Notes from Tuesday's visit. The customer assembles control sets for a large maker of model helicopters and needs a low digital servo with a coreless motor, for swash plates and control surfaces. They need 20,000 a year. The maker reopens their prices every spring, so they want €24 ex works now and a cost that can still fall later. Hand work won't get us there.

What it must do:
- 0.63 N m peak on a 7.4 V supply, drawing no more than 12 W at stall.
- Hold 0.21 N m (just over 1 kg on a 20 mm horn) for as long as it's asked to, in air from -20 to 60 °C.
- 60 degrees in 0.11 s, unloaded.
- Travel of 90 degrees each way on the usual servo pulse. It must never be able to pass 110, or it bends the linkage.
- Survive a jammed linkage without burning out.
- 28 g without the lead. They watch this closely.

What it fits:
- A tray cut-out of 36.5 x 15.5 mm. Servos stand side by side, so 16.5 mm is the most width at any height.
- Four tray screws at 44 x 7.5 mm, with the usual rubber mounts. These want 4.3 mm holes, open to the end by a 2.7 mm slot.
- From the underside of the mounting lugs there is 22 mm of room below, and 16 mm above to the tip of the shaft.
- Standard 25-tooth horns, 5.9 mm across, held by an M3 screw.
- The standard three-pole receiver plug: 2.54 mm pitch, 0.64 mm square pins.

They fly in dry weather only.

On our side: we are a moulding and small-mechanisms shop. We hob nothing finer than module 0.3, and we grind no bore under 3 mm.

The designer's answer:

### From horn to motor: which ratio works

The output must turn at 60° / 0.11 s = 545°/s, or 91 rpm. I take a bought coreless motor, 12 mm across and 13 mm long: 20,000 rpm free, and 5.3 mN m at 1.6 A.

- Speed allows a ratio of at most 20,000 / 91 = 220.
- Torque needs at least 0.63 / (0.0053 × 0.68) = 175 at 1.6 A, with four greased stages at 68% efficiency. The current limit set below can be as low as 1.44 A, which raises this to 175 × 1.6 / 1.44 = 194.

I choose 196:1. It gives 0.0053 × 196 × 0.68 = 0.71 N m at 1.6 A and 612°/s before losses.

### Folding four stages into 36 mm

| Choice | Alternative | Why it loses |
|---|---|---|
| 13 mm motor | One 3 mm longer | The lowest point would be 22.7 mm below the lugs; there is room for 22 |
| Four stages | Three | With 2.5:1 in the last pair, the others need 8.9:1. A 9-tooth pinion of module 0.25 then drives a 20 mm wheel, in 16.5 mm of width |
| Two shared gear axes | An axis for each stage, in line | Centres add up to 27.6 mm. With the motor's radius and the lower bearing's that is 38 mm before any wall; the cut-out is 36.5 |
| Aluminium middle case | Nylon throughout | Nylon keeps the heat near the motor; aluminium spreads it round the whole wall |
| Steel gears | Titanium | Saves about 3 g, but costs more and doesn't harden as steel does |

So the train folds back on itself. The first and third gears share a pin 8.5 mm from the output. The second gear turns on a pin directly above the motor, 6.375 mm further on. That pin can't pass through the motor pinion, so a small dome on the gear deck covers the pinion and carries the pin. The second gear is shaped like a hat to fit over the dome.

### Teeth and pins at 0.63 N m

| Mesh | Module | Teeth | Face | Force |
|---|---|---|---|---|
| Motor to first | 0.25 | 9:42 | 0.8 mm | 4 N |
| First to second | 0.25 | 10:41 | 1.0 mm | 14 N |
| Second to third | 0.25 | 10:41 | 2.3 mm | 54 N |
| Third to output | 0.4 | 12:30 | 3.6 mm | 104 N |

The third mesh is the worst: 54 / (2.3 × 0.25 × 0.3) = 313 MPa, with a Lewis factor taken as 0.3. Hardened, moulded 420 yields at about 1,200 MPa; fatigue is to be tested.

The centre pin takes both large forces in the same direction, over 9 mm. As a bare 1.5 mm pin it sees about 265 N mm / 0.33 mm³ = 800 MPa. A 1 mm pin would see 2,700 MPa, and steel of 60 HRC yields near 2,000, so the centre pin is a hardened 1.5 mm roller. The second pin is shorter and more lightly loaded, and is 1 mm. A cold winding can draw up to 1.6 A, the top of the limit set below. The output then gives 0.71 N m, and these loads, and those on shaft and stops, are about an eighth higher.

### Output shaft, stops and angle sensing

Wheel, stop tab, shaft and spline are one piece. It runs in a 6 x 10 x 2.5 bearing in the top cover and a 5 x 9 x 2.5 one in the deck, 12.2 mm apart. The upper one sees about 95 N at stall with a 20 mm horn, about half of what this size carries at rest.

The tab meets two ribs in the cover at 96 degrees. It touches over 1.26 x 2.25 mm at a mean radius of 5.7 mm: 111 N / 2.84 mm² = 39 MPa on the nylon, which bears about 110 when moist and half that at 80 °C.

A potentiometer sits under the shaft. A nylon key joins the two. It slides 0.15 mm each way in two directions, so misalignment puts hardly any side load on the potentiometer, and small crushed ribs take out the play in turning.

### Heat, current and the board

Holding 0.21 N m takes 0.21 / 196 = 1.07 mN m, or 0.32 A, even before friction helps. The lasting limit is 0.45 A. That makes 1.2 W in the hot winding; at an estimated 40 K/W it reaches 108 °C in 60 °C air, against a limit of 125 °C. The aluminium is bored to 12.02 mm and slides over the can on heat-conducting paste.

The board lies beside the motor, under the potentiometer. It drives the motor through an H-bridge and measures the current in a shunt. Each pulse is cut at 1.52 A, and after 1.5 s of stall the current falls back to 0.45 A. A 1% shunt and a threshold good to 4% keep the cut between 1.44 and 1.6 A. The lowest still gives 0.71 × 1.44 / 1.6 = 0.64 N m; the model still has a cut at 1.8 A, which would let a cold winding draw 13.3 W and must be changed.

### Making 20,000 a year with little hand work

Teeth of module 0.25, and the spline's still finer ones, are below our hobbing limit, so the gears are moulded whole and the motor pinion is cut from drawn pinion wire. Bores under 3 mm can't be ground, so the small gears' bores are broached before hardening.

| Piece | Material | Process and what it asks |
|---|---|---|
| Middle case | Aluminium 6063-T6 | Extruded, sawn, bored, notched, anodised: one section throughout |
| Deck, top and bottom covers | PA6-GF30 | Injection moulded: draft, cored thick spots |
| Output gear | 16MnCr5 | Metal injection moulded, tapped, case-hardened, journals ground |
| First, second, third gear | Stainless 420 | Metal injection moulded, broached, hardened |
| Motor pinion, pin bushes | Brass C360 | Pinion wire; turned bar |
| Drive key | PA6 | Injection moulded |
| Grommet | NBR | Rubber moulded |
| Board | FR4, four layers | Etched, placed and reflowed |
| Pad, label, seal | Foam, PET | Die-cut |

A moulding alone doesn't hold the gear centres. The seats in the deck, and those in the top cover, are each cut in one holding together with the dowel holes. Only the motor's pilot is milled from the other side, with the deck set on those holes. Two 2.5 mm dowels then line up the pieces.

Motor, potentiometer, bearings, pins, dowels, screws and plug are bought.

### Lead and wires

The lead's three 1.1 mm cores leave through a grommet at the seam of middle case and bottom cover. The grommet stands 0.2 mm proud and the seal on the other end 0.1 mm, so the body is 36.3 mm long in its 36.5 mm cut-out. It goes in lead end first, tilted by about 5 degrees. Two short wires run under the case's web from motor to board.

### Assembly and service

1. Press bushes, dowels and lower bearing into the deck, and glue in the potentiometer.
2. Slide the first gear in under the dome, stand the pins in their bushes, and screw on the motor with its pinion.
3. Set the deck on the case. Add second gear, key, output gear and third gear, and grease them.
4. Close the top cover, with its bushes and bearing, over the dowels.
5. Solder the board in from below, and seat the grommet.
6. Fit the bottom cover and its foam pad, and tighten four 1.6 x 22 mm screws into the top cover.

With these screws out, the top cover lifts off, and the third, output and second gears come out upward, in that order.

### Check against the brief

| Target | Verdict |
|---|---|
| 0.63 N m peak | Not shown with a cool winding: 0.64 at the lowest current limit, on an assumed efficiency of 68% that has to be measured. **Missed** after a long hold in 60 °C air: at 108 °C the winding's 4.4 ohm becomes 5.9, so 7.4 / 5.9 = 1.25 A, or about 0.55 N m. The motor needs a winding with fewer turns, and the train a higher ratio to match; the two have to be worked out together |
| 12 W at stall, 7.4 V | Met by calculation once the model has the 1.52 A cut, with a cold winding too: the current limit, with its own tolerance, never passes 1.6 A, and 7.4 × 1.6 = 11.8 W |
| 0.21 N m held, -20 to 60 °C | Torque met: 0.32 A of the 0.45 A allowed; winding heat, with servos side by side, and cold grease to be tested |
| 60° in 0.11 s | To be tested; 11% of free speed is left for losses and the start from rest |
| 90° each way, never past 110° | Travel met, and under the motor's torque the stops hold at 96°. **Missed** for a blow at full speed: the ribs must give enough to take up the energy of the spinning rotor, about 0.04 J, short of 110°; stiffer ones would pass the blow on to the teeth. Their shape has to be worked out, then tested. The model that follows has neither these ribs nor the new winding and ratio, and can't be released without them |
| Jammed linkage | **Missed** from a hot start: 1.25 A × 7.4 V × 1.5 s = 14 J warms the 1 g rotor by about 36 K, from 108 to 144 °C. The controller's program, still to be written, must cut the current before the winding reaches 125 °C; then to be tested |
| 28 g without lead | **Missed**: about 31.5 g estimated, mostly for the steel gears. Titanium ones would still leave 31.5 - 3 = 28.5 g and cost more, so the customer must be asked whether 31.5 g will do |
| Cut-out and 16.5 mm width | Width met: 15 mm. Length 36.3 mm as drawn, but extrusions of this size vary by about 0.3 mm: the case must be held below 36.2 mm, or its ends milled |
| 22 mm below the lugs | Met: 19.7, over the screw heads |
| 16 mm above | Met: 14.5, with the shaft pulled out |
| Tray, horn and plug | Met as drawn: 4.3 mm holes at 44 x 7.5 mm, with 2.7 mm slots; 25 teeth, 5.9 mm across, M3; 2.54 mm pitch for 0.64 mm pins |
| Dry weather | Met; the joints have no seals |
| €24 | Not costed: parts and assembly time have to be priced before release, and with them what can fall later; served by whole moulded gears, the extruded case and steel instead of titanium |

Weak spots still open: about 1 degree of play at the horn, estimated and to be tested, which the customer must be asked about; only 0.27 mm of steel between the first pinion's bore and its tooth roots, whose strength has to be worked out; and stop ribs sized for stall, not for a blow at full speed.

design.py (build123d, millimetres) builds the pieces and their assembly, and ends with product, the parts list, where each made piece names the folder of its shop programs. Its other words: bodies: what moves as one, the first standing still; joins: how the copies of a body hold; joints: a tree, each at 0 in the pose drawn; stops: copies that meet at the end of a range; couples: gears, screws, belts and cables; cables: drawn only; order: each copy with the way it comes from, and how far; show: about six seconds of the product at work; part_of: the larger machine; yearly: how many are made in a year; spec: the ratings, loads, sizes and flows of such a product; drives: what moves each axis; tools: tool points with their payload; tolerances: datums, sizes and fits that matter, by piece. Part 1 of 2:

FILE: design.py
"""The case pieces share one origin: the middle of the base, x along the body and z toward the spline.
Round pieces stand on their own axis."""

import math
from collections import namedtuple

from build123d import *


# Body, and its levels above the base
LENGTH, WIDTH, HEIGHT = 36, 15, 29
CORNER_R = 0.8
WALL = 1
DRAFT = 0.6  # degrees, on tall moulded walls
CASE_Z, DECK_Z, COVER_Z = 2.2, 14, 16  # the three seams
SEAM = 0.2  # the broken edges that mark a seam
LEAD_IN, SMALL_LEAD_IN = 0.3, 0.15  # chamfers on seats and spigots, and on pins and their holes

# Top cover
LUG_SPAN, LUG_Z, LUG_T = 49.4, 19.4, 2.2
LUG_TIP_R, LUG_ROOT_R, LUG_EDGE_R = 0.7, 0.4, 0.2
MOUNT_PITCH, MOUNT_D, MOUNT_SLOT = (44, 7.5), 4.3, 2.7  # for the rubber mounts of a mini servo tray
SHOULDER_Z, LEDGE_Z = 25.5, 28.3
LEDGE_X, LEDGE_STEP = (-9.7, 9.1), 0.8
ROOF_X, ROOF_W, ROOF_SLOPE = (-13.8, 14.4), 13.4, 56
EDGE_R = 0.25
BOSS_D, BOSS_RIM_D, BOSS_RIM = 12, 11.8, 0.7
BOSS_TOP_D, BOSS_H, SHAFT_HOLE = 7.4, 1, 6.4
LABEL_X, LABEL_SIZE, LABEL_R = 7.5, (7.2, 11.8), 0.5
FRAME_SIZE, FRAME_H = (9.2, 13.1), 0.4
FRAME_RECESS, FRAME_MARGIN = 0.2, 0.2
SEAL_D, SEAL_Z, FILM_T = 7.5, 4.8, 0.1
ROOM_W, ROOM_CORNER = 13.1, 3.9  # gear room, with corners cut off for the screws
PILOT_D, PILOT_Z = 1.3, 24  # holes in which the case screws form their thread
STOP_RIB_T, STOP_RIB_R, STOP_RIB_Z = 2.4, 5.05, 23.65  # the upper bearing passes between the ribs
TIE_W, RIB_T, RIB_Z = 8, 0.7, 26.8

# Two dowels set the top cover on the deck; each piece has its dowel holes and all its seats cut in one holding
DOWEL_D, DOWEL_L = 2.5, 6  # flush with the deck's underside
DOWEL_PLACES = [(-15.8, -2.9), (15.8, 2.9)]
DOWEL_SEAT_D, DOWEL_HOLE, DOWEL_DEPTH = 2.47, 2.51, 4.6  # pressed into the deck, a slip fit in the cover
DOWEL_BOSS_D, DOWEL_CORE_D = 4.3, 2

# Case screws
SCREW_D, SCREW_HEAD_D = 1.6, 3
SCREW_HEAD_H, SCREW_INSET = 1.3, 1.7
SCREW_L, SCREW_HOLE = 22, 1.8
SCREW_PITCH = (LENGTH - 2 * SCREW_INSET, WIDTH - 2 * SCREW_INSET)
HEAD_Z, NOTCH_D, NOTCH_OPENING = 1, 3.2, 2.5

# Gear train, 196 : 1, all of it
Gear = namedtuple("Gear", "module teeth shift backlash tip root angle", defaults=[20])
MOTOR_PINION, FIRST_WHEEL = Gear(0.25, 9, 0.4, 0, 2.94, 1.76), Gear(0.25, 42, -0.4, 0.05, 10.84, 9.66)
FIRST_PINION = SECOND_PINION = Gear(0.25, 10, 0.45, 0, 3.22, 2.06)
SECOND_WHEEL = THIRD_WHEEL = Gear(0.25, 41, -0.45, 0.04, 10.54, 9.38)
THIRD_PINION, OUTPUT_WHEEL = Gear(0.4, 12, 0.56, 0, 6.04, 4.22), Gear(0.4, 30, -0.3, 0.05, 12.52, 10.76)  # the wheel's backlash has room for its nickel
ROOT_FILLET = 0.35  # of the module
OUTPUT_X = -6.5
CENTRE_X = OUTPUT_X + 8.5  # the last pair's shifts set it 0.1 wider than its pitch circles
MOTOR_X = CENTRE_X + FIRST_WHEEL.module * (FIRST_WHEEL.teeth + MOTOR_PINION.teeth) / 2  # also the second pin
MOTOR_PINION_Z, MOTOR_PINION_L = 16.3, 1.9  # flush with the shaft's end
FIRST_Z, FIRST_L, FIRST_WHEEL_T = 17.15, 2.45, 0.8
SECOND_Z, SECOND_L, SECOND_WHEEL_T = 18.3, 7.95, 1
CROWN_D, CROWN_BORE = 6.3, 5.3  # the hat of the second wheel, over the dome
CROWN_HOLLOW, CROWN_T = 3.1, 1.1
THIRD_Z, THIRD_L, THIRD_WHEEL_T = 19.65, 6.4, 2.3
THIRD_CORING = (3.8, 7.8, 1.3)  # a ring out of the wheel's face: inside, outside, depth
CENTRE_PIN_D, CENTRE_PIN_L, CENTRE_PIN_Z = 1.5, 11.8, 15.7
SECOND_PIN_D, SECOND_PIN_L, SECOND_PIN_Z = 1, 7.8, 19.95
MOTOR_BORE = 0.99  # pressed on the shaft
CENTRE_BORE, SECOND_BORE = 1.52, 1.02  # broached running fits on the pins
CENTRE_BUSH_D, SECOND_BUSH_D = 3, 2.5
BUSH_L, BUSH_DEPTH, CHIP_ROOM = 2, 1.5, 0.15
BUSH_PLAY, SIZING = 0.005, 0.1  # on the pin; and what the drill leaves to the broach
FLANGE_D, FLANGE_T = 3.8, 0.3
LOWER_BUSH_Z, UPPER_BUSH_Z = 17.1, 26.1  # thrust faces on the centre pin, which leave its gears 0.15 of end play
DOME_BUSH_Z, SECOND_BUSH_Z = 21.35, 26.3  # and on the second pin, which leave 0.1
BUSH_BOSS_D, SEAT_DEPTH = 4.8, 2.05  # with room beyond the bush for the reamer's lead
PRESS = 0.03  # by which the nylon's seats are tight on bushes and bearings

# Output gear and its bearings
SPLINE = Gear(0.225, 25, 0, 0, 5.9, 5.3, 30)  # the 25T servo horn spline
TIP_Z, SPLINE_L = 33.7, 4.4
HORN_THREAD, HORN_DRILL, HORN_SINK = 3, 2.5, 3.3  # M3 horn screw
HORN_THREAD_L, HORN_DRILL_L = 5, 6.5
OUTPUT_Z, OUTPUT_WHEEL_T = 19.75, 3.6
HUB_D, LOWER_HUB_D = 6.1, 5.7
OUTPUT_CORING = (LOWER_HUB_D, 8.7, 2.5)  # a ring out of the wheel's underside: inside, outside, depth
COLLAR_D, COLLAR_ARC = 6.8, 100  # the upper bearing's shoulder, on the side that never faces the third wheel
Bearing = namedtuple("Bearing", "bore outside width")
UPPER_BEARING, UPPER_BEARING_Z = Bearing(6, 10, 2.5), 26.5  # MR106, in the top cover
LOWER_BEARING, LOWER_BEARING_Z = Bearing(5, 9, 2.5), 14.3  # MR95, in the deck
JOURNAL_PLAY = 0.005  # both journals are ground slip fits
END_PLAY, RELIEF = 0.15, 0.2  # the relief keeps a shoulder off the other ring
STOP_ARC, STOP_TOP_Z = 22, 25.9  # the tab that meets the ribs of the top cover, and passes under its sloped end
TRAVEL, OVERTRAVEL = 90, 6  # degrees each way that the controller drives, and from there to the stops
KEY_BORE, SLOT_W, SLOT_DEPTH = 3.4, 1.6, 1.8  # take the drive key

# Gear deck
FLOOR_Z, CEILING_Z = 16.8, 14.8  # top of the deck's floor, and the motor's seat under it
FIT, GLUE_LINE = 0.2, 0.15  # a side, round the floor in the top cover and round the potentiometer
DOME_D, DOME_BORE, DOME_ROOF_Z = 4.9, 3.3, 18.45
WINDOW_X, SHUT_OFF = -0.6, 5  # the dome's window, and the angle at which the mould's halves meet in it
HOLDER_Z, HOLDER_SIZE, HOLDER_R = 11, (12, 12.9), 0.4  # round the potentiometer
LEG_SIZE, LEG_PITCH = (1.6, 1.2), (10, 11.5)  # the board lies against four legs
CORING_AT, CORING_SIZE, CORING_Z = (-14.7, 1.7), (3.2, 4.6), 15.4  # evens out the floor's thickness
PILOT_PLAY = 0.01  # on the motor's nose and the potentiometer's bush

# Middle case and bottom cover
CHANNEL_BOSS_D, CHANNEL_MOUTH = 3.6, 1.2
SEAT_WALL, SEAT_MOUTH, INNER_R = 0.8, 8, 0.3
BASE_R = 0.5
BASE_T, LIP_T, LIP_H = 0.9, 0.8, 1
LIP_PLAY, LIP_X, END_LIP_L = 0.1, (-14, 1), 6

# Motor, potentiometer, key and board
MOTOR_D, MOTOR_L = 12, 13
MOTOR_SHAFT_D, MOTOR_NOSE = 1, (6, 1.1)
MOTOR_SEAT_D = 12.02  # the case slides over the can on heat-conducting paste
MOTOR_SCREW_R, MOTOR_SCREW_ANGLE = 4.6, 75  # two M1.6 holes in the front face, off a diameter so that the motor fits one way
MOTOR_SCREW_L, MOTOR_SCREW_Z, MOTOR_THREAD_L = 3, 16.2, 2.2
MOTOR_SCREW_HEAD_D, MOTOR_SCREW_POCKET = 3.2, 3.4
MOTOR_TAG_X, MOTOR_TAG_Y, MOTOR_TAG_L = -4.2, 2, 0.6
CUP_D, CUP_L, CUP_WALL, CUP_Z = 10, 9, 0.6, -7.2  # the coreless rotor
CUP_HUB_T, AIR_GAP = 1, 0.2
TAG_SIZE, UNIT_PLAY = (0.6, 0.3), 0.03  # solder tags and pins, and the play inside bought units
POT_Z, POT_SIZE, POT_H, POT_BUSH = 13.3, 10, 4, (3, 0.9)
POT_CORNER = 1.5  # one cut corner, so that it fits one way
POT_SHAFT_D, POT_SHAFT_DEPTH, POT_FLAT = 1.5, 3, 0.4
POT_TIP_Z, POT_FLAT_L = 18, 2.5
POT_PINS_AT, POT_PIN_PITCH, POT_PIN_Z = (-2, -4.3), 2, 3.4  # its three pins go through the board
KEY_D, KEY_Z, KEY_L = 3, 15.8, 7
TONGUE_L, TONGUE_H, KEY_PLAY = 2.9, 1.8, 0.02
KEY_FLOAT = 0.15  # each way: the key slides in y on the shaft's flat, and in x in the output gear's slot
CRUSH_R, CRUSH, CRUSH_PITCH = 0.2, 0.04, 0.8  # ribs on the key, which are crushed by so much and leave it no play in turning
BOARD_X, BOARD_W, BOARD_T = (-15.8, 1.1), 12.6, 0.8
BOARD_Z, BOARD_CORNER = 4.3, 3.1
LEAD_PADS = [(-13.3, y) for y in (-1.6, 0, 1.6)]  # ground, supply, signal
MOTOR_PADS = [(-0.1, y) for y in (-MOTOR_TAG_Y, MOTOR_TAG_Y)]
POT_PADS = [(OUTPUT_X + POT_PINS_AT[0] + k * POT_PIN_PITCH, POT_PINS_AT[1]) for k in (-1, 0, 1)]  # 3.3 V, wiper, ground
LEAD_HOLE, MOTOR_HOLE, POT_HOLE = 0.7, 0.6, 0.9
PAD_SIZE, PAD_R = (3.6, 5), 0.5  # foam, which presses the board against the deck's legs
PAD_T, PAD_X = 4.8, -10.6  # free thickness, squeezed by 29%

# Lead, grommet and plug
CORE_D = 1.1
MOTOR_WIRE_D = 0.6
GROMMET_W, GROMMET_H, GROMMET_RIM = 5.2, 2.8, 0.8
GROMMET_NOTCH_H = 2.4  # half in the case and half in the bottom cover, which squeeze the grommet so that it grips the lead
GROMMET_OUT, GROMMET_IN = 0.2, 0.9  # it stands out so little that the body drops into a 36.5 x 15.5 cut-out
LEAD_Z = BASE_T + GROMMET_NOTCH_H / 2
PLUG_SIZE, PLUG_PITCH, PLUG_PIN = (7.9, 14.4, 2.65), 2.54, 0.64  # JR servo plug
PLUG_KEY, PLUG_KEY_L, PLUG_CAVITY = 0.8, 9.6, 1.8
PLUG_MOUTH, PLUG_NOSE = 1.6, 0.8
PLUG_WINDOW, PLUG_LATCH_L, PLUG_SLIT = (3.4, 5.4), 2.2, 0.25
CONTACT_T = 0.2
PLUG_AT = (39.6, -28, 0)

ON_FLOOR = (Align.CENTER, Align.CENTER, Align.MIN)
HANGING = (Align.CENTER, Align.CENTER, Align.MAX)
# The pressed-in bushes: place and outside
DECK_BUSHES = [(Location((CENTRE_X, 0, LOWER_BUSH_Z), (180, 0, 0)), CENTRE_BUSH_D), (Location((MOTOR_X, 0, DOME_BUSH_Z), (180, 0, 0)), SECOND_BUSH_D)]
COVER_BUSHES = [(Location((CENTRE_X, 0, UPPER_BUSH_Z)), CENTRE_BUSH_D), (Location((MOTOR_X, 0, SECOND_BUSH_Z)), SECOND_BUSH_D)]


def polar(radius, angle):
    return radius * math.cos(math.radians(angle)), radius * math.sin(math.radians(angle))


MOTOR_SCREWS = [polar(MOTOR_SCREW_R, side * MOTOR_SCREW_ANGLE) for side in (-1, 1)]  # from the motor's axis


def flank(gear):
    """Five points on one involute flank, as (radius, half the tooth's angle), from its foot to the tip."""
    pressure, pitch = math.radians(gear.angle), gear.module * gear.teeth / 2
    base = pitch * math.cos(pressure)
    thickness = gear.module * (math.pi / 2 + 2 * gear.shift * math.tan(pressure)) - gear.backlash
    involute = lambda angle: math.tan(angle) - angle
    half = lambda r: math.degrees(thickness / 2 / pitch + involute(pressure) - involute(math.acos(min(base / r, 1))))
    foot = max(base, gear.root / 2)
    return [(r, half(r)) for r in (foot + share * (gear.tip / 2 - foot) for share in (0, 0.1, 0.3, 0.6, 1))]


def toothed(gear):
    """A gear's outline, with a tooth on +x. Inside the base circle the flank runs on radially, into the root fillet."""
    points, step, root, blend = flank(gear), 360 / gear.teeth, gear.root / 2, ROOT_FILLET * gear.module
    foot, root_half = points[0]
    with BuildLine(mode=Mode.PRIVATE) as tooth:
        for side in (-1, 1):
            curve = [polar(r, side * a) for r, a in points]
            ThreePointArc(*curve[:3])
            ThreePointArc(*curve[2:])
            if foot > root:
                waist = polar(math.sqrt(root * (root + 2 * blend)), side * points[0][1])
                root_half = points[0][1] + math.degrees(math.asin(blend / (root + blend)))
                Line(curve[0], waist)
                RadiusArc(waist, polar(root, side * root_half), side * blend)
        ThreePointArc(*(polar(gear.tip / 2, side * points[-1][1]) for side in (-1, 0, 1)))
        ThreePointArc(polar(root, root_half), polar(root, step / 2), polar(root, step - root_half))
    return Face(Wire([edge.rotate(Axis.Z, k * step) for k in range(gear.teeth) for edge in tooth.edges()]))


def level(z):
    return Plane.XY.offset(z)


def seat(d, depth, stock=0, lead_in=SMALL_LEAD_IN):
    """A round seat from z = 0 up, with its lead-in. With stock, as it is moulded."""
    with BuildPart(mode=Mode.PRIVATE) as hole:
        Cylinder(d / 2 - stock, depth, align=ON_FLOOR)
        Cone(d / 2 + lead_in, d / 2 - stock, lead_in + stock, align=ON_FLOOR)
    return hole.part


def bush_seat(d, stock=0):
    """The seat of a bush, whose thrust face is z = 0."""
    return Pos(0, 0, FLANGE_T) * seat(d - PRESS, SEAT_DEPTH, stock)


def room_plan(inset=0):
    """The gear room seen from above."""
    with BuildSketch(mode=Mode.PRIVATE) as plan:
        Rectangle(LENGTH - WIDTH + ROOM_W - 2 * inset, ROOM_W - 2 * inset)
        chamfer(plan.vertices(), ROOM_CORNER)
        fillet(plan.vertices(), WALL)
    return plan.sketch


def roofed(plan, z, ridge):
    """Drafted walls on a plan at height z, up to a roof line seen from the side."""
    with BuildPart(mode=Mode.PRIVATE) as block:
        with BuildSketch(level(z)):
            add(plan)
        extrude(amount=HEIGHT + 1 - z, taper=DRAFT)
        with BuildSketch(Plane.XZ):
            Polygon((ridge[0][0], z), (ridge[-1][0], z), *ridge[::-1], align=None)
        extrude(amount=WIDTH, both=True, mode=Mode.INTERSECT)
    return block.part


def ledge_line(drop=0):
    """The top of the cover's side walls."""
    left, right = LEDGE_X
    line = [(-LENGTH / 2, SHOULDER_Z), (left, LEDGE_Z), (right - drop / 2, LEDGE_Z), (right + LEDGE_STEP - drop / 2, LEDGE_Z - LEDGE_STEP), (LENGTH / 2, SHOULDER_Z)]
    return [(x, z - drop) for x, z in line]


def roof_line(drop=0):
    """The raised roof, with its sloped ends."""
    run = (HEIGHT - drop - SHOULDER_Z + WALL) / math.tan(math.radians(ROOF_SLOPE))
    inset = drop * math.tan(math.radians(ROOF_SLOPE / 2))
    left, right = ROOF_X[0] + inset, ROOF_X[1] - inset
    return [(left - run, SHOULDER_Z - WALL), (left, HEIGHT - drop), (right, HEIGHT - drop), (right + run, SHOULDER_Z - WALL)]


def cover_room(stock=0):
    """All that is hollow in the top cover; with stock on its seats, all that the core forms."""
    bearing_top = UPPER_BEARING_Z + UPPER_BEARING.width
    ring_r = UPPER_BEARING.outside / 2 + WALL
    with BuildPart(mode=Mode.PRIVATE) as room:
        add(roofed(room_plan(), COVER_Z, ledge_line(WALL)))
        with BuildSketch(mode=Mode.PRIVATE) as loft_plan:
            with Locations(((OUTPUT_X + ROOF_X[1]) / 2, 0)):
                Rectangle(ROOF_X[1] - OUTPUT_X, ROOF_W - 2 * WALL)
            add(room_plan(RELIEF), mode=Mode.INTERSECT)
        add(roofed(loft_plan.sketch, SHOULDER_Z - 2 * WALL, roof_line(WALL)))
        # Bearing ring, tied to both side walls
        with BuildSketch(level(UPPER_BEARING_Z)):
            with Locations((OUTPUT_X, 0)):
                Circle(ring_r)
                Rectangle(TIE_W, WIDTH)
        extrude(amount=HEIGHT - UPPER_BEARING_Z, taper=-DRAFT, mode=Mode.SUBTRACT)
        # Ribs that the stop tab meets
        with BuildSketch(level(STOP_RIB_Z)):
            for side in (-1, 1):
                with Locations(Location((OUTPUT_X, 0), side * (180 - TRAVEL - OVERTRAVEL - STOP_ARC / 2))):
                    Rectangle(WIDTH / 2, STOP_RIB_T, align=(Align.MIN, Align.MAX if side > 0 else Align.MIN))
            with Locations((OUTPUT_X, 0)):
                Circle(STOP_RIB_R, mode=Mode.SUBTRACT)
            with Locations((CENTRE_X, 0)):
                Circle(THIRD_WHEEL.tip / 2 + LEAD_IN, mode=Mode.SUBTRACT)
        extrude(amount=HEIGHT - STOP_RIB_Z, mode=Mode.SUBTRACT)
        # Bosses for the bushes, and the rib that joins them
        for at, _ in COVER_BUSHES:
            with BuildSketch(level(at.position.Z + FLANGE_T - stock / 2)):
                with Locations((at.position.X, 0)):
                    Circle(BUSH_BOSS_D / 2)
            extrude(amount=HEIGHT - at.position.Z, taper=-DRAFT, mode=Mode.SUBTRACT)
        with Locations(((OUTPUT_X + MOTOR_X) / 2, 0, RIB_Z)):
            Box(MOTOR_X - OUTPUT_X, RIB_T, HEIGHT - RIB_Z, align=ON_FLOOR, mode=Mode.SUBTRACT)
        for at, d in COVER_BUSHES:
            add(at * bush_seat(d, stock))
            add(at * Cylinder((d - PRESS) / 2 + SMALL_LEAD_IN, FLANGE_T, align=ON_FLOOR, mode=Mode.PRIVATE))
        # Bosses for the dowels, cored out beyond their holes
        with BuildSketch(level(COVER_Z)):
            with Locations(*DOWEL_PLACES):
                Circle(DOWEL_BOSS_D / 2)
        extrude(amount=HEIGHT - COVER_Z, taper=-DRAFT, mode=Mode.SUBTRACT)
        with Locations((0, 0, COVER_Z)), Locations(*DOWEL_PLACES):
            add(seat(DOWEL_HOLE, DOWEL_DEPTH, stock, LEAD_IN))
            Cylinder(DOWEL_CORE_D / 2, PILOT_Z - COVER_Z, align=ON_FLOOR)
        # Seat of the upper bearing
        with Locations((OUTPUT_X, 0, UPPER_BEARING_Z)):
            add(seat(UPPER_BEARING.outside - PRESS, UPPER_BEARING.width, stock))
        with Locations((OUTPUT_X, 0, bearing_top)):
            Cylinder(sum(UPPER_BEARING[:2]) / 4, RELIEF, align=ON_FLOOR)
            Cylinder(SHAFT_HOLE / 2, HEIGHT + BOSS_H - bearing_top, align=ON_FLOOR)
        with BuildSketch(level(COVER_Z)):
            with GridLocations(*SCREW_PITCH, 2, 2):
                Circle(PILOT_D / 2)
        extrude(amount=PILOT_Z - COVER_Z)
        with Locations((0, 0, COVER_Z)), GridLocations(*SCREW_PITCH, 2, 2):
            Cone(SCREW_HOLE / 2, PILOT_D / 2, 2 * LEAD_IN, align=ON_FLOOR)
    return room.part


def make_top_cover(stock=0):
    with BuildPart() as cover:
        with BuildSketch(mode=Mode.PRIVATE) as plan:
            RectangleRounded(LENGTH, WIDTH, CORNER_R)
        add(roofed(plan.sketch, LUG_Z, ledge_line()))
        fillet(cover.edges().filter_by(lambda e: e.bounding_box().min.Z > SHOULDER_Z - 0.1 and (abs(e.center().Y) > 1 or abs(e.center().X) > LENGTH / 2 - WALL)), EDGE_R)
        with BuildPart() as roof:
            with BuildSketch(mode=Mode.PRIVATE) as roof_plan:
                Rectangle(LENGTH, ROOF_W)
            add(roofed(roof_plan.sketch, SHOULDER_Z - 2 * WALL, roof_line()))
            fillet(roof.edges().filter_by(lambda e: e.center().Z > SHOULDER_Z), EDGE_R)
        with BuildSketch(level(LUG_Z)):
            add(plan.sketch)
        extrude(amount=COVER_Z - LUG_Z, taper=DRAFT)
        chamfer(cover.edges().group_by(Axis.Z)[0], SEAM / 2)
        # Lugs
        with BuildPart() as lugs:
            with BuildSketch(level(LUG_Z)):
                RectangleRounded(LUG_SPAN, WIDTH, LUG_TIP_R)
            extrude(amount=LUG_T, taper=DRAFT)
            with BuildSketch(level(LUG_Z)):
                with GridLocations(*MOUNT_PITCH, 2, 2):
                    Circle(MOUNT_D / 2)
                with GridLocations(LUG_SPAN, MOUNT_PITCH[1], 2, 2):
                    Rectangle(LUG_SPAN - MOUNT_PITCH[0], MOUNT_SLOT)
            extrude(amount=LUG_T, mode=Mode.SUBTRACT)
            tips = lugs.edges().filter_by(lambda e: abs(e.center().Z - LUG_Z - LUG_T / 2) < EDGE_R and abs(e.center().X) > LUG_SPAN / 2 - EDGE_R and abs(e.center().Y) < WIDTH / 2 - 2 * LUG_TIP_R)
            fillet(tips, LUG_ROOT_R)
            fillet(lugs.edges().group_by(Axis.Z)[-1], LUG_EDGE_R)
        for side in (-1, 1):
            with BuildSketch(Plane.XZ):
                with Locations((side * (LENGTH / 2 + (LUG_ROOT_R - CORNER_R) / 2), LUG_Z + LUG_T + LUG_ROOT_R / 2)):
                    Rectangle(LUG_ROOT_R + CORNER_R, LUG_ROOT_R)
                with Locations((side * (LENGTH / 2 + LUG_ROOT_R), LUG_Z + LUG_T + LUG_ROOT_R)):
                    Circle(LUG_ROOT_R + 0.05, mode=Mode.SUBTRACT)
            extrude(amount=WIDTH / 2 - CORNER_R, both=True)
        # Shaft boss
        with BuildSketch(Plane.XZ.shift_origin((OUTPUT_X, 0, HEIGHT))) as boss:
            Polygon((0, 0), (BOSS_D / 2, 0), (BOSS_RIM_D / 2, BOSS_RIM), (BOSS_TOP_D / 2, BOSS_H), (0, BOSS_H), align=None)
            fillet(boss.vertices().sort_by(Axis.X)[-2], EDGE_R)
        revolve(axis=Axis((OUTPUT_X, 0, 0), (0, 0, 1)))
        # Raised frame round the label
        with BuildSketch(level(HEIGHT - EDGE_R)):
            with Locations((LABEL_X, 0)):
                RectangleRounded(*FRAME_SIZE, EDGE_R)
        extrude(amount=FRAME_H + EDGE_R, taper=DRAFT)
        with BuildSketch(level(HEIGHT + FRAME_H)):
            with Locations((LABEL_X, 0)):
                RectangleRounded(*(size + 2 * FRAME_MARGIN for size in LABEL_SIZE), LABEL_R)
        extrude(amount=-FRAME_RECESS, mode=Mode.SUBTRACT)
        add(cover_room(stock), mode=Mode.SUBTRACT)
    return cover.part


def pot_plan(gap=0):
    """The potentiometer's outline, with its one cut corner."""
    with BuildSketch(mode=Mode.PRIVATE) as plan:
        Rectangle(POT_SIZE + 2 * gap, POT_SIZE + 2 * gap)
        chamfer(plan.vertices().group_by(Axis.X)[0].sort_by(Axis.Y)[-1], POT_CORNER)
        fillet(plan.vertices(), CORNER_R)
    return plan.sketch


def deck_hollows(stock=0):
    """All that is hollow in the gear deck from below; with stock on its seats, all that the core forms."""
    nose_depth = MOTOR_NOSE[1] + RELIEF / 2
    with BuildPart(mode=Mode.PRIVATE) as hollows:
        # The motor seats on its front face and is centred by its nose
        with Locations((MOTOR_X, 0, DECK_Z)):
            add(seat(MOTOR_D + RELIEF, CEILING_Z - DECK_Z))
        with Locations((MOTOR_X, 0, CEILING_Z)):
            add(seat(MOTOR_NOSE[0] + PILOT_PLAY, nose_depth, stock))
            with Locations(*MOTOR_SCREWS):
                Cylinder(SCREW_HOLE / 2, MOTOR_SCREW_Z - CEILING_Z, align=ON_FLOOR)
        # The potentiometer's pocket, and the bore that centres it by its bush
        with BuildSketch(level(HOLDER_Z)):
            with Locations((OUTPUT_X, 0)):
                add(pot_plan(GLUE_LINE))
        extrude(amount=POT_Z - HOLDER_Z)
        with Locations((OUTPUT_X, 0, POT_Z)):
            add(seat(POT_BUSH[0] + PILOT_PLAY, LOWER_BEARING_Z - RELIEF - POT_Z, stock))
        with BuildSketch(level(DECK_Z)):
            with Locations(CORING_AT):
                RectangleRounded(*CORING_SIZE, WALL)
        extrude(amount=CORING_Z - DECK_Z)
        # Inside of the dome, and the window through which the first wheel reaches the pinion
        with BuildSketch(level(DOME_ROOF_Z)):
            with Locations((MOTOR_X, 0)):
                Circle(DOME_BORE / 2)
        extrude(amount=CEILING_Z + nose_depth - DOME_ROOF_Z, taper=-DRAFT)
        with BuildSketch(level(DOME_ROOF_Z)):
            with Locations((MOTOR_X, 0)):
                Circle(DOME_D / 2)
            split(bisect_by=Plane.YZ.offset(MOTOR_X + WINDOW_X), keep=Keep.BOTTOM)
        extrude(amount=CEILING_Z + nose_depth - DOME_ROOF_Z, taper=-SHUT_OFF)
        with Locations((0, 0, DECK_Z)), GridLocations(*SCREW_PITCH, 2, 2):
            Cylinder(SCREW_HOLE / 2, COVER_Z - DECK_Z, align=ON_FLOOR)
        with Locations((CENTRE_X, 0, DECK_Z)):
            Cylinder(CENTRE_BUSH_D / 2 + RELIEF, FLOOR_Z - SEAT_DEPTH - DECK_Z, align=ON_FLOOR)
    return hollows.part


def make_gear_deck(stock=0):
    with BuildPart() as deck:
        with BuildSketch(level(DECK_Z)):
            RectangleRounded(LENGTH, WIDTH, CORNER_R)
        extrude(amount=COVER_Z - DECK_Z)
        chamfer(deck.edges().group_by(Axis.Z)[-1], SEAM)
        # The floor stands up into the top cover and keeps the grease in
        with BuildSketch(level(COVER_Z)) as floor:
            add(room_plan(FIT))
            with Locations(*DOWEL_PLACES):
                Circle(DOWEL_BOSS_D / 2 + FIT, mode=Mode.SUBTRACT)
            fillet(floor.edges().filter_by(lambda e: e.geom_type == GeomType.CIRCLE and e.radius > DOWEL_BOSS_D / 2).vertices(), HOLDER_R)
        extrude(amount=FLOOR_Z - COVER_Z)
        chamfer(deck.edges().group_by(Axis.Z)[-1], SMALL_LEAD_IN)
        # Dome over the motor pinion, which carries the second pin
        with BuildSketch(level(FLOOR_Z)):
            with Locations((MOTOR_X, 0)):
                Circle(DOME_D / 2)
        extrude(amount=DOME_BUSH_Z - FLANGE_T + stock / 2 - FLOOR_Z, taper=DRAFT)
        # The potentiometer's holder is the register for the middle case; its legs stand on the board
        with BuildPart():
            with BuildSketch(level(DECK_Z)):
                with Locations((OUTPUT_X, 0)):
                    RectangleRounded(*HOLDER_SIZE, HOLDER_R)
            extrude(amount=HOLDER_Z - DECK_Z, taper=DRAFT)
            with BuildSketch(level(HOLDER_Z)):
                with Locations((OUTPUT_X, 0)), GridLocations(*LEG_PITCH, 2, 2):
                    RectangleRounded(*LEG_SIZE, HOLDER_R)
            extrude(amount=BOARD_Z + BOARD_T - HOLDER_Z, taper=DRAFT)
        add(deck_hollows(stock), mode=Mode.SUBTRACT)
        # Seats of the lower bearing, the bushes and the dowels, and pockets for the motor's screws
        with Locations(Location((OUTPUT_X, 0, FLOOR_Z), (180, 0, 0))):
            add(seat(LOWER_BEARING.outside - PRESS, FLOOR_Z - LOWER_BEARING_Z, stock), mode=Mode.SUBTRACT)
            Cylinder(sum(LOWER_BEARING[:2]) / 4, FLOOR_Z - LOWER_BEARING_Z + RELIEF, align=ON_FLOOR, mode=Mode.SUBTRACT)
        for at, d in DECK_BUSHES:
            add(at * bush_seat(d, stock), mode=Mode.SUBTRACT)
            add(at * Cylinder((d - PRESS) / 2 + SMALL_LEAD_IN, FLANGE_T, align=ON_FLOOR, mode=Mode.PRIVATE), mode=Mode.SUBTRACT)
        with Locations(*(Location((x, y, COVER_Z), (180, 0, 0)) for x, y in DOWEL_PLACES)):
            add(seat(DOWEL_SEAT_D, COVER_Z - DECK_Z, stock), mode=Mode.SUBTRACT)
        with Locations((MOTOR_X, 0, MOTOR_SCREW_Z)), Locations(*MOTOR_SCREWS):
            Cylinder(MOTOR_SCREW_POCKET / 2, FLOOR_Z - MOTOR_SCREW_Z, align=ON_FLOOR, mode=Mode.SUBTRACT)
    return deck.part


def case_section(seat_d=MOTOR_SEAT_D):
    """The extruded section: a bay for the board, the motor's seat, and a screw channel in each corner."""
    with BuildSketch(mode=Mode.PRIVATE) as voids:
        Rectangle(LENGTH - 2 * WALL, WIDTH - 2 * WALL)
        with GridLocations(*SCREW_PITCH, 2, 2):
            Circle(CHANNEL_BOSS_D / 2, mode=Mode.SUBTRACT)
        with Locations((MOTOR_X, 0)):
            Circle(MOTOR_D / 2 + SEAT_WALL, mode=Mode.SUBTRACT)
            Rectangle(MOTOR_D / 2 + SEAT_WALL, SEAT_MOUTH, align=(Align.MIN, Align.CENTER))
            Circle(seat_d / 2)
        fillet(voids.vertices().filter_by(lambda v: abs(v.Y) > 1), INNER_R)
    with BuildSketch(mode=Mode.PRIVATE) as section:
        RectangleRounded(LENGTH, WIDTH, CORNER_R)
        add(voids.sketch, mode=Mode.SUBTRACT)
        for corner in GridLocations(*SCREW_PITCH, 2, 2).local_locations:
            x, y, _ = corner.position
            with Locations(Location((x, y), math.degrees(math.atan2(-y / abs(y), -x / abs(x))))):
                Circle(SCREW_HOLE / 2, mode=Mode.SUBTRACT)
                Rectangle(CHANNEL_BOSS_D / 2, CHANNEL_MOUTH, align=(Align.MIN, Align.CENTER), mode=Mode.SUBTRACT)
    return section.sketch


def grommet_notch():
    """Through the end wall, at the seam of case and bottom cover"""
    return Pos(-LENGTH / 2, 0, LEAD_Z) * Box(3 * WALL, GROMMET_W, GROMMET_NOTCH_H, mode=Mode.PRIVATE)


def make_middle_case():
    with BuildPart() as case:
        with BuildSketch(level(CASE_Z)):
            add(case_section())
        extrude(amount=DECK_Z - CASE_Z)
        with Locations((MOTOR_X, 0, DECK_Z)):
            Cone(MOTOR_SEAT_D / 2, MOTOR_SEAT_D / 2 + LEAD_IN, LEAD_IN, align=HANGING, mode=Mode.SUBTRACT)
        add(grommet_notch(), mode=Mode.SUBTRACT)
    return case.part


def bottom_tray():
    """The hollow of the bottom cover, which keeps a wall round each screw head."""
    with BuildPart(mode=Mode.PRIVATE) as tray:
        with BuildSketch(level(BASE_T)) as plan:
            Rectangle(LENGTH - 2 * WALL, WIDTH - 2 * WALL)
            with GridLocations(*SCREW_PITCH, 2, 2):
                Circle(NOTCH_D / 2 + BASE_T, mode=Mode.SUBTRACT)
            fillet(plan.vertices(), INNER_R)
        extrude(amount=CASE_Z - BASE_T)
    return tray.part


def make_bottom_cover():
    with BuildPart() as cover:
        with BuildSketch():
            RectangleRounded(LENGTH, WIDTH, CORNER_R)
        extrude(amount=CASE_Z)
        fillet(cover.edges().group_by(Axis.Z)[0], BASE_R)
        chamfer(cover.edges().group_by(Axis.Z)[-1], SEAM)
        add(bottom_tray(), mode=Mode.SUBTRACT)
        add(grommet_notch(), mode=Mode.SUBTRACT)
        # Lips that enter the middle case
        with BuildPart() as lips:
            for thickness, z, height in ((LIP_T + LIP_PLAY, BASE_T, CASE_Z - BASE_T), (LIP_T, CASE_Z, LIP_H)):
                inner_x, inner_y = (size / 2 - WALL - LIP_PLAY - LIP_T for size in (LENGTH, WIDTH))
                with Locations((sum(LIP_X) / 2, 0, z)), GridLocations(0, 2 * inner_y + thickness, 1, 2):
                    Box(LIP_X[1] - LIP_X[0], thickness, height, align=ON_FLOOR)
                with Locations((inner_x + thickness / 2, 0, z)):
                    Box(thickness, END_LIP_L, height, align=ON_FLOOR)
            chamfer(lips.edges().group_by(Axis.Z)[-1].filter_by(lambda e: abs(e.center().Y) > inner_y + LIP_T * 0.9 or e.center().X > inner_x + LIP_T * 0.9), LEAD_IN)
        # The screw heads lie in open corners
        with BuildSketch():
            with GridLocations(*SCREW_PITCH, 2, 2):
                Circle(NOTCH_D / 2)
            with GridLocations(LENGTH, WIDTH, 2, 2):
                Rectangle(2 * NOTCH_OPENING, 2 * NOTCH_OPENING)
        extrude(amount=HEAD_Z, mode=Mode.SUBTRACT)
        with GridLocations(*SCREW_PITCH, 2, 2):
            Hole(SCREW_HOLE / 2)
    return cover.part


def coring(inside, outside, depth):
    """A ring taken out of a wheel's face from z = 0 up, which evens out its thickness."""
    with BuildPart(mode=Mode.PRIVATE) as groove:
        with BuildSketch():
            Circle(outside / 2)
            Circle(inside / 2, mode=Mode.SUBTRACT)
        extrude(amount=depth)
        fillet(groove.edges().group_by(Axis.Z)[-1], HOLDER_R)
    return groove.part


def sector(d, arc):
    """A slice of a circle, about -x."""
    with BuildSketch(mode=Mode.PRIVATE) as piece:
        Circle(d / 2)
        Polygon((0, 0), polar(2 * d, 180 - arc / 2), polar(2 * d, 180 + arc / 2), align=None, mode=Mode.INTERSECT)
    return piece.sketch


def key_room():
    """Bore and slot for the drive key, in the output gear's lower end"""
    slot_z = KEY_Z + KEY_L + RELIEF - OUTPUT_Z
    with BuildPart(mode=Mode.PRIVATE) as room:
        with Locations((0, 0, LOWER_BEARING_Z - OUTPUT_Z)):
            add(seat(KEY_BORE, slot_z + OUTPUT_Z - LOWER_BEARING_Z))
        with BuildSketch(level(slot_z)):
            SlotOverall(TONGUE_L + 2 * KEY_FLOAT, SLOT_W)
        extrude(amount=SLOT_DEPTH)
    return room.part


def make_output_gear():
    """Wheel, stop tab, shaft and spline in one piece; the wheel's underside is z = 0."""
    collar_top, tip = UPPER_BEARING_Z - END_PLAY - OUTPUT_Z, TIP_Z - OUTPUT_Z
    with BuildPart() as gear:
        teeth(OUTPUT_WHEEL, 0, OUTPUT_WHEEL_T)
        Cylinder(HUB_D / 2, collar_top, align=ON_FLOOR)
        Cylinder((UPPER_BEARING.bore - JOURNAL_PLAY) / 2, tip - SPLINE_L, align=ON_FLOOR)
        chamfer(gear.edges().group_by(Axis.Z)[-1], SMALL_LEAD_IN)
        extrude(sector(COLLAR_D, COLLAR_ARC), collar_top)
        # The stop tab stands on teeth that never mesh
        extrude(sector(OUTPUT_WHEEL.tip + RELIEF / 2, STOP_ARC), STOP_TOP_Z - OUTPUT_Z)
        with BuildPart():
            teeth(SPLINE, tip - SPLINE_L - SMALL_LEAD_IN, SPLINE_L + SMALL_LEAD_IN)
            with Locations((0, 0, tip)):
                Cone(SPLINE.tip / 2 - LEAD_IN + TIP_Z, SPLINE.tip / 2 - LEAD_IN, TIP_Z, align=HANGING, mode=Mode.INTERSECT)
        with Locations((0, 0, tip)):
            Hole(HORN_DRILL / 2, HORN_DRILL_L)
            CounterSinkHole(HORN_THREAD / 2, HORN_SINK / 2, HORN_THREAD_L, 90)
        # Shoulder and journal for the lower bearing
        add(coring(*OUTPUT_CORING), mode=Mode.SUBTRACT)
        Cylinder(LOWER_HUB_D / 2, OUTPUT_Z - LOWER_BEARING_Z - LOWER_BEARING.width, align=HANGING)
        Cylinder((LOWER_BEARING.bore - JOURNAL_PLAY) / 2, OUTPUT_Z - LOWER_BEARING_Z, align=HANGING)
        chamfer(gear.edges().group_by(Axis.Z)[0], LEAD_IN)
        add(key_room(), mode=Mode.SUBTRACT)
    return gear.part


def teeth(gear, z, width):
    """A toothed disc from z up."""
    with BuildSketch(level(z)) as outline:
        add(toothed(gear))
    return extrude(outline.sketch, width)


def make_motor_pinion():
    with BuildPart() as pinion:
        teeth(MOTOR_PINION, 0, MOTOR_PINION_L)
        with Locations(Location((0, 0, 0), (180, 0, 0))):
            CounterSinkHole(MOTOR_BORE / 2, MOTOR_BORE / 2 + SMALL_LEAD_IN, counter_sink_angle=90)
    return pinion.part


def make_first_gear():
    """A thin wheel under its pinion."""
    with BuildPart() as gear:
        teeth(FIRST_WHEEL, 0, FIRST_WHEEL_T)
        teeth(FIRST_PINION, FIRST_WHEEL_T, FIRST_L - FIRST_WHEEL_T)
        Hole(CENTRE_BORE / 2)
    return gear.part


def make_second_gear():
    """Shaped like a hat: the brim is toothed, and the crown carries the pinion above the dome."""
    with BuildPart() as gear:
        teeth(SECOND_WHEEL, 0, SECOND_WHEEL_T)
        with BuildSketch(level(SECOND_WHEEL_T)):
            Circle(CROWN_D / 2)
        extrude(amount=CROWN_HOLLOW + CROWN_T - SECOND_WHEEL_T, taper=DRAFT)
        teeth(SECOND_PINION, CROWN_HOLLOW + CROWN_T, SECOND_L - CROWN_HOLLOW - CROWN_T)
        with BuildSketch():
            Circle(CROWN_BORE / 2)
        extrude(amount=CROWN_HOLLOW, taper=DRAFT, mode=Mode.SUBTRACT)
        Hole(SECOND_BORE / 2)
    return gear.part


def make_third_gear():
    """A wheel under its long pinion; in the servo it stands upside down."""
    with BuildPart() as gear:
        teeth(THIRD_WHEEL, 0, THIRD_WHEEL_T)
        teeth(THIRD_PINION, THIRD_WHEEL_T, THIRD_L - THIRD_WHEEL_T)
        add(coring(*THIRD_CORING), mode=Mode.SUBTRACT)
        Hole(CENTRE_BORE / 2)
    return gear.part


def bush(seat_d, pin_d):
    """A blind, flanged bush for the end of a pin; its thrust face is z = 0."""
    with BuildPart(mode=Mode.PRIVATE) as part:
        Cylinder(seat_d / 2, BUSH_L, align=ON_FLOOR)
        chamfer(part.edges().group_by(Axis.Z)[-1], SMALL_LEAD_IN)
        Cylinder(FLANGE_D / 2, FLANGE_T, align=ON_FLOOR)
        add(seat(pin_d + BUSH_PLAY, BUSH_DEPTH), mode=Mode.SUBTRACT)
        Cylinder((pin_d - SIZING) / 2, BUSH_DEPTH + CHIP_ROOM, align=ON_FLOOR, mode=Mode.SUBTRACT)
    return part.part


def make_centre_bush():
    return bush(CENTRE_BUSH_D, CENTRE_PIN_D)


def make_second_bush():
    return bush(SECOND_BUSH_D, SECOND_PIN_D)


def key_socket():
    """The key's slot for the flatted shaft, with two crush ribs on the flat's side."""
    flat_x = POT_SHAFT_D / 2 - POT_FLAT
    with BuildSketch(mode=Mode.PRIVATE) as section:
        SlotOverall(POT_SHAFT_D + KEY_PLAY + 2 * KEY_FLOAT, POT_SHAFT_D + KEY_PLAY, rotation=90)
        split(bisect_by=Plane.YZ.offset(flat_x + KEY_PLAY / 2), keep=Keep.BOTTOM)
        with Locations((flat_x - CRUSH + CRUSH_R, 0)), GridLocations(0, CRUSH_PITCH, 1, 2):
            Circle(CRUSH_R, mode=Mode.SUBTRACT)
    return extrude(section.sketch, POT_TIP_Z - KEY_Z, mode=Mode.PRIVATE)


def make_drive_key():
    """An Oldham coupling between the potentiometer's flatted shaft and the output gear: its slot and its tongue lie square to each other."""
    with BuildPart() as key:
        Cylinder(KEY_D / 2, KEY_L, align=ON_FLOOR)
        with BuildSketch(level(KEY_L)):
            SlotOverall(TONGUE_L, SLOT_W - KEY_PLAY)
        extrude(amount=TONGUE_H)
        chamfer(key.edges().group_by(Axis.Z)[-1], LEAD_IN)
        with Locations((0, 0, KEY_L)), GridLocations(CRUSH_PITCH, SLOT_W + 2 * (CRUSH - CRUSH_R), 2, 2):
            Cylinder(CRUSH_R, TONGUE_H - LEAD_IN, align=ON_FLOOR)
        add(key_socket(), mode=Mode.SUBTRACT)
    return key.part


def make_control_board():
    left, right = BOARD_X
    with BuildPart() as board:
        with BuildSketch() as outline:
            with Locations(((left + right) / 2, 0)):
                Rectangle(right - left, BOARD_W)
            chamfer(outline.vertices().group_by(Axis.X)[0], BOARD_CORNER)
        extrude(amount=BOARD_T)
        for pads, d in ((LEAD_PADS, LEAD_HOLE), (MOTOR_PADS, MOTOR_HOLE), (POT_PADS, POT_HOLE)):
            with Locations(*pads):
                Hole(d / 2)
    return board.part


def make_grommet():
    """At its free size; its origin lies on the case's outer face, under the neck. The inner flange takes the lead's pull."""
    with BuildPart() as grommet:
        with Locations((-GROMMET_OUT, 0)):
            Box(GROMMET_OUT + WALL, GROMMET_W, GROMMET_H, align=(Align.MIN, Align.CENTER, Align.MIN))
        with BuildSketch():
            with Locations((WALL + GROMMET_IN / 2, 0)):
                RectangleRounded(GROMMET_IN, GROMMET_W + 2 * GROMMET_RIM, LEAD_IN)
        extrude(amount=GROMMET_H + GROMMET_RIM)
        with BuildSketch(Plane.YZ):
            with Locations((0, GROMMET_H / 2)):
                SlotOverall(3 * CORE_D, CORE_D)
        extrude(amount=WIDTH, both=True, mode=Mode.SUBTRACT)
    return grommet.part


def make_insulating_pad():
    with BuildPart() as pad:
        with BuildSketch():
            RectangleRounded(*PAD_SIZE, PAD_R)
        extrude(amount=PAD_T)
    return pad.part


def make_label():
    with BuildPart() as label:
        with BuildSketch():
            RectangleRounded(*LABEL_SIZE, LABEL_R)
        extrude(amount=FILM_T)
    return label.part


def make_seal():
    with BuildPart() as seal:
        Cylinder(SEAL_D / 2, FILM_T, align=ON_FLOOR)
    return seal.part


def pan_screw(head_d, length, tip):
    with BuildPart(mode=Mode.PRIVATE) as screw:
        Cylinder(head_d / 2, SCREW_HEAD_H, align=ON_FLOOR)
        fillet(screw.edges().group_by(Axis.Z)[-1], SCREW_HEAD_H / 2)
        with BuildSketch(level(SCREW_HEAD_H)):
            for turn in (0, 90):
                Rectangle(SCREW_D, SCREW_D / 4, rotation=turn)
        extrude(amount=-0.6 * SCREW_HEAD_H, mode=Mode.SUBTRACT)
        Cylinder(SCREW_D / 2, length, align=HANGING)
        chamfer(screw.edges().group_by(Axis.Z)[0], tip)
    return screw.part


def make_case_screw():
    return pan_screw(SCREW_HEAD_D, SCREW_L, SCREW_D * 0.35)


def make_motor_screw():
    return pan_screw(MOTOR_SCREW_HEAD_D, MOTOR_SCREW_L, SMALL_LEAD_IN)


def rod(d, length):
    with BuildPart(mode=Mode.PRIVATE) as part:
        Cylinder(d / 2, length, align=ON_FLOOR)
        chamfer(part.edges().filter_by(GeomType.CIRCLE), SMALL_LEAD_IN)
    return part.part


def make_dowel():
    return rod(DOWEL_D, DOWEL_L)


def make_centre_pin():
    return rod(CENTRE_PIN_D, CENTRE_PIN_L)


def make_second_pin():
    return rod(SECOND_PIN_D, SECOND_PIN_L)


def ring(bearing, outer):
    """One ring of a ball bearing; the outer one is drawn with its balls and shields."""
    land = bearing.bore / 2 + 0.22 * (bearing.outside - bearing.bore) / 2
    with BuildPart(mode=Mode.PRIVATE) as part:
        with BuildSketch():
            Circle(bearing.outside / 2 if outer else land)
            Circle(land + UNIT_PLAY if outer else bearing.bore / 2, mode=Mode.SUBTRACT)
        extrude(amount=bearing.width)
        if outer:
            for z in (0, bearing.width):
                with Locations((0, 0, z)):
                    Cylinder(bearing.outside / 2 - (land - bearing.bore / 2), RELIEF, mode=Mode.SUBTRACT)
    return part.part


def make_upper_bearing_inner():
    return ring(UPPER_BEARING, False)


def make_upper_bearing_outer():
    return ring(UPPER_BEARING, True)


def make_lower_bearing_inner():
    return ring(LOWER_BEARING, False)


def make_lower_bearing_outer():
    return ring(LOWER_BEARING, True)


def make_motor_can():
    """The front face is z = 0. The shaft is open at the back, where an anvil backs it while the pinion is pressed on."""
    with BuildPart() as can:
        Cylinder(MOTOR_D / 2, MOTOR_L, align=HANGING)
        chamfer(can.edges().filter_by(GeomType.CIRCLE), LEAD_IN)
        Cylinder(MOTOR_NOSE[0] / 2, MOTOR_NOSE[1], align=ON_FLOOR)
        chamfer(can.edges().group_by(Axis.Z)[-1], SMALL_LEAD_IN)
        with Locations((MOTOR_TAG_X, 0, -MOTOR_L)), GridLocations(0, 2 * MOTOR_TAG_Y, 1, 2):
            Box(*TAG_SIZE[::-1], MOTOR_TAG_L, align=HANGING)  # solder tags
        with Locations((0, 0, CUP_Z)):
            Cylinder(CUP_D / 2 + AIR_GAP, CUP_L + 2 * AIR_GAP, mode=Mode.SUBTRACT)
        with Locations((0, 0, CUP_Z + CUP_HUB_T + AIR_GAP)):
            Cylinder(CUP_D / 2 - CUP_WALL - AIR_GAP, CUP_L)  # the magnet, inside the cup
        Hole((MOTOR_SHAFT_D + UNIT_PLAY) / 2)
        with Locations(*MOTOR_SCREWS):
            Hole(SCREW_D / 2, MOTOR_THREAD_L)
    return can.part


def make_motor_rotor():
    """Shaft, commutator hub and the self-supporting copper cup."""
    with BuildPart() as rotor:
        with Locations((0, 0, CUP_Z)):
            Cylinder(CUP_D / 2, CUP_L)
        with Locations((0, 0, CUP_Z + CUP_HUB_T)):
            Cylinder(CUP_D / 2 - CUP_WALL, CUP_L, mode=Mode.SUBTRACT)
        with Locations((0, 0, -MOTOR_L)):
            Cylinder(MOTOR_SHAFT_D / 2, MOTOR_L + MOTOR_PINION_Z + MOTOR_PINION_L - CEILING_Z, align=ON_FLOOR)
        chamfer(rotor.edges().group_by(Axis.Z)[-1], SMALL_LEAD_IN)
    return rotor.part


def make_potentiometer_body():
    """The mounting face is z = 0."""
    with BuildPart() as body:
        with BuildSketch():
            add(pot_plan())
        extrude(amount=-POT_H)
        chamfer(body.edges().group_by(Axis.Z)[-1], LEAD_IN)
        Cylinder(POT_BUSH[0] / 2, POT_BUSH[1], align=ON_FLOOR)
        with Locations((*POT_PINS_AT, -POT_H)), GridLocations(POT_PIN_PITCH, 0, 3, 1):
            Box(*TAG_SIZE, POT_Z - POT_H - POT_PIN_Z, align=HANGING)
        chamfer(body.edges().group_by(Axis.Z)[0].filter_by(Axis.Y), SEAM)  # pointed pins find the board's holes
        with Locations((0, 0, POT_BUSH[1])):
            Hole((POT_SHAFT_D + UNIT_PLAY) / 2, POT_BUSH[1] + POT_SHAFT_DEPTH + UNIT_PLAY)
    return body.part


def make_potentiometer_shaft():
    flat_z = POT_TIP_Z - POT_FLAT_L - POT_Z
    with BuildPart() as shaft:
        with Locations((0, 0, flat_z)):
            Cylinder(POT_SHAFT_D / 2, flat_z + POT_SHAFT_DEPTH, align=HANGING)
        with BuildSketch(level(flat_z)):
            Circle(POT_SHAFT_D / 2)
            split(bisect_by=Plane.YZ.offset(POT_SHAFT_D / 2 - POT_FLAT), keep=Keep.BOTTOM)
        extrude(amount=POT_FLAT_L)
        chamfer(shaft.edges().group_by(Axis.Z)[-1], LEAD_IN)
    return shaft.part

def make_plug_housing():
    """The mating face is y = 0, and the latches lie on top."""
    width, length, height = PLUG_SIZE
    with BuildPart() as housing:
        Box(*PLUG_SIZE, align=(Align.CENTER, Align.MIN, Align.MIN))
        chamfer(housing.edges().filter_by(Axis.Y).group_by(Axis.Z)[-1], EDGE_R / 2)
        with BuildSketch(Plane.XZ):
            with GridLocations(width, 0, 2, 1):
                RegularPolygon(PLUG_KEY, 4)  # the two bevels are the plug's key
        extrude(amount=-PLUG_KEY_L, mode=Mode.SUBTRACT)
        with BuildSketch(Plane.XZ):
            with Locations((0, height / 2)), GridLocations(PLUG_PITCH, 0, 3, 1):
                Rectangle(PLUG_MOUTH, PLUG_MOUTH)
        extrude(amount=-PLUG_NOSE, taper=25, mode=Mode.SUBTRACT)
        with Locations((0, PLUG_NOSE, height / 2)), GridLocations(PLUG_PITCH, 0, 3, 1):
            Box(PLUG_CAVITY, length, PLUG_CAVITY, align=(Align.CENTER, Align.MIN, Align.CENTER), mode=Mode.SUBTRACT)
        with BuildSketch(level(height)):
            with Locations((0, PLUG_WINDOW[0])), GridLocations(PLUG_PITCH, 0, 3, 1):
                Rectangle(PLUG_CAVITY, PLUG_WINDOW[1] - PLUG_WINDOW[0] + PLUG_LATCH_L, align=(Align.CENTER, Align.MIN))
            with Locations((0, PLUG_WINDOW[1])), GridLocations(PLUG_PITCH, 0, 3, 1):
                Rectangle(PLUG_CAVITY - 2 * PLUG_SLIT, PLUG_LATCH_L, align=(Align.CENTER, Align.MIN), mode=Mode.SUBTRACT)
        extrude(amount=-height / 2, mode=Mode.SUBTRACT)
    return housing.part


def make_plug_socket():
    """A box contact for a square pin, with its crimp barrel; it lies along y."""
    box_l, barrel_l = PLUG_WINDOW[1] - PLUG_NOSE, PLUG_KEY_L - PLUG_WINDOW[1]
    with BuildPart() as socket:
        Box(PLUG_CAVITY - UNIT_PLAY, box_l, PLUG_CAVITY - UNIT_PLAY, align=(Align.CENTER, Align.MIN, Align.CENTER))
        with BuildSketch(Plane.XZ.offset(-box_l)):
            Circle(CORE_D / 2 + CONTACT_T)
        extrude(amount=-barrel_l)
        Box(PLUG_PIN, box_l - CONTACT_T, PLUG_PIN, align=(Align.CENTER, Align.MIN, Align.CENTER), mode=Mode.SUBTRACT)
    return socket.part


def meshed(gear, turn, other, direction):
    """How far the other gear, lying in that direction, is turned when this one is turned by turn."""
    return direction + 180 - (180 + (turn - direction) * gear.teeth) / other.teeth


THIRD_TURN = meshed(OUTPUT_WHEEL, 0, THIRD_PINION, 0)
SECOND_TURN = meshed(THIRD_WHEEL, THIRD_TURN, SECOND_PINION, 0)
FIRST_TURN = meshed(SECOND_WHEEL, SECOND_TURN, FIRST_PINION, 180)
MOTOR_TURN = meshed(FIRST_WHEEL, FIRST_TURN, MOTOR_PINION, 0)
LYING = Location((0, 0, WIDTH / 2), (90, 0, 0))


def place(x=0, z=0, turn=0, y=0, flipped=False):
    return LYING * Location((x, y, z), (0, 0, turn)) * Rot(180 * flipped, 0, 0)


def point(x, y, z):
    return [x, -z, y + WIDTH / 2]


def way(x, y, z):
    return [x, -z, y]


if __name__ == "__main__":
    centre_bush, second_bush, dowel = make_centre_bush(), make_second_bush(), make_dowel()
    screw, motor_screw, socket = make_case_screw(), make_motor_screw(), make_plug_socket()
    corners = [corner.position for corner in GridLocations(*SCREW_PITCH, 2, 2).local_locations]
    assembly = Compound(children=[
        place() * make_middle_case(),  # Middle case-1
        place() * make_gear_deck(),  # Gear deck-1
        place() * make_top_cover(),  # Top cover-1
        place() * make_bottom_cover(),  # Bottom cover-1
        *[place(c.X, HEAD_Z, y=c.Y, flipped=True) * screw for c in corners],  # Case screw
        *[place(x, DECK_Z, y=y) * dowel for x, y in DOWEL_PLACES],  # Dowel
        place(OUTPUT_X, OUTPUT_Z) * make_output_gear(),  # Output gear-1
        place(OUTPUT_X, UPPER_BEARING_Z) * make_upper_bearing_inner(),  # Upper bearing inner-1
        place(OUTPUT_X, UPPER_BEARING_Z) * make_upper_bearing_outer(),  # Upper bearing outer-1
        place(OUTPUT_X, LOWER_BEARING_Z) * make_lower_bearing_inner(),  # Lower bearing inner-1
        place(OUTPUT_X, LOWER_BEARING_Z) * make_lower_bearing_outer(),  # Lower bearing outer-1
        place(CENTRE_X, THIRD_Z + THIRD_L, THIRD_TURN, flipped=True) * make_third_gear(),  # Third gear-1
        place(MOTOR_X, SECOND_Z, SECOND_TURN) * make_second_gear(),  # Second gear-1
        place(CENTRE_X, FIRST_Z, FIRST_TURN) * make_first_gear(),  # First gear-1
        place(MOTOR_X, MOTOR_PINION_Z, MOTOR_TURN) * make_motor_pinion(),  # Motor pinion-1
        place(CENTRE_X, CENTRE_PIN_Z) * make_centre_pin(),  # Centre pin-1
        place(MOTOR_X, SECOND_PIN_Z) * make_second_pin(),  # Second pin-1
        LYING * DECK_BUSHES[0][0] * centre_bush,  # Centre bush-1
        LYING * COVER_BUSHES[0][0] * centre_bush,  # Centre bush-2
        LYING * DECK_BUSHES[1][0] * second_bush,  # Second bush-1
        LYING * COVER_BUSHES[1][0] * second_bush,  # Second bush-2
        place(MOTOR_X, CEILING_Z) * make_motor_can(),  # Motor can-1
        place(MOTOR_X, CEILING_Z) * make_motor_rotor(),  # Motor rotor-1
        *[place(MOTOR_X + x, MOTOR_SCREW_Z, y=y) * motor_screw for x, y in MOTOR_SCREWS],  # Motor screw
        place(OUTPUT_X, POT_Z) * make_potentiometer_body(),  # Potentiometer body-1
        place(OUTPUT_X, POT_Z) * make_potentiometer_shaft(),  # Potentiometer shaft-1
        place(OUTPUT_X, KEY_Z) * make_drive_key(),  # Drive key-1
        place(z=BOARD_Z) * make_control_board(),  # Control board-1
        place(PAD_X, (BASE_T + BOARD_Z - PAD_T) / 2) * make_insulating_pad(),  # Insulating pad-1
        place(-LENGTH / 2, LEAD_Z - GROMMET_H / 2) * make_grommet(),  # Grommet-1
        place(LABEL_X, HEIGHT + FRAME_H - FRAME_RECESS) * make_label(),  # Label-1
        place(LENGTH / 2, SEAL_Z) * Rot(0, 90, 0) * make_seal(),  # Seal sticker-1
        Location(PLUG_AT) * make_plug_housing(),  # Plug housing-1
        *[Location(PLUG_AT) * Pos(k * PLUG_PITCH, PLUG_NOSE, PLUG_SIZE[2] / 2) * socket for k in (-1, 0, 1)],  # Plug socket
    ])


def stage(follower, driver, its_gear, driving_gear, copies):
    return {"follows": follower, "drive": driver, "ratio": -driving_gear.teeth / its_gear.teeth, "between": copies}


def spindle(name, x, z, **more):
    return {"name": name, "type": "hinge", "on": "case", "moves": name, "at": point(x, 0, z), "axis": UP, **more}


def lead_core(k, colour):
    across, (pad_x, pad_y), floor = k * CORE_D, LEAD_PADS[k + 1], CORE_D / 2
    plug_x, plug_y = PLUG_AT[0], PLUG_AT[1] + PLUG_SIZE[1]
    stations = [
        (point(pad_x, pad_y, BOARD_Z), way(-1, 0, -2)),
        (point(-LENGTH / 2 + WALL + GROMMET_IN, across, LEAD_Z), [-1, 0, 0]),
        (point(-LENGTH / 2 - GROMMET_OUT, across, LEAD_Z), [-1, 0, 0]),
        ([-21.9, 1.6, 6.1 + across], [0, 1, -0.3]),
        ([-22.7, 10, 3.9 + across], [-0.1, 1, -0.2]),
        ([-24.7 - 0.5 * across, 23, 2.6 + 0.87 * across], [-0.05, 1, -0.1]),
        ([-24.6 - across, 42, floor], [0.1, 1, 0]),
        ([7, 70 + across, floor], [1, 0, 0]),
        ([38.4 + across, 40, floor], [0.03, -1, 0]),
        ([38.8 + across, 8, floor], [0, -1, 0]),
        ([39.2 + across, -4, floor + 0.2], [0.05, -1, 0.05]),
        ([plug_x + k * PLUG_PITCH, plug_y, PLUG_SIZE[2] / 2], [0, -1, 0]),
        ([plug_x + k * PLUG_PITCH, PLUG_AT[1] + PLUG_KEY_L, PLUG_SIZE[2] / 2], [0, -1, 0]),
    ]
    return {"d": CORE_D, "finish": colour + " plastic", "through": [["case", *station] for station in stations]}


def motor_wire(k, colour):
    """From a tag of the motor, under the web of the case, up into the board."""
    (x, y), low = MOTOR_PADS[k], CEILING_Z - MOTOR_L - MOTOR_TAG_L / 2
    stations = [(point(MOTOR_X + MOTOR_TAG_X, y, low), [-1, 0, 0]), (point(x + 2.6, y, low), [-1, 0, 0]), (point(x, y, BOARD_Z), UP)]
    return {"d": MOTOR_WIRE_D, "finish": colour + " plastic", "through": [["case", *station] for station in stations]}
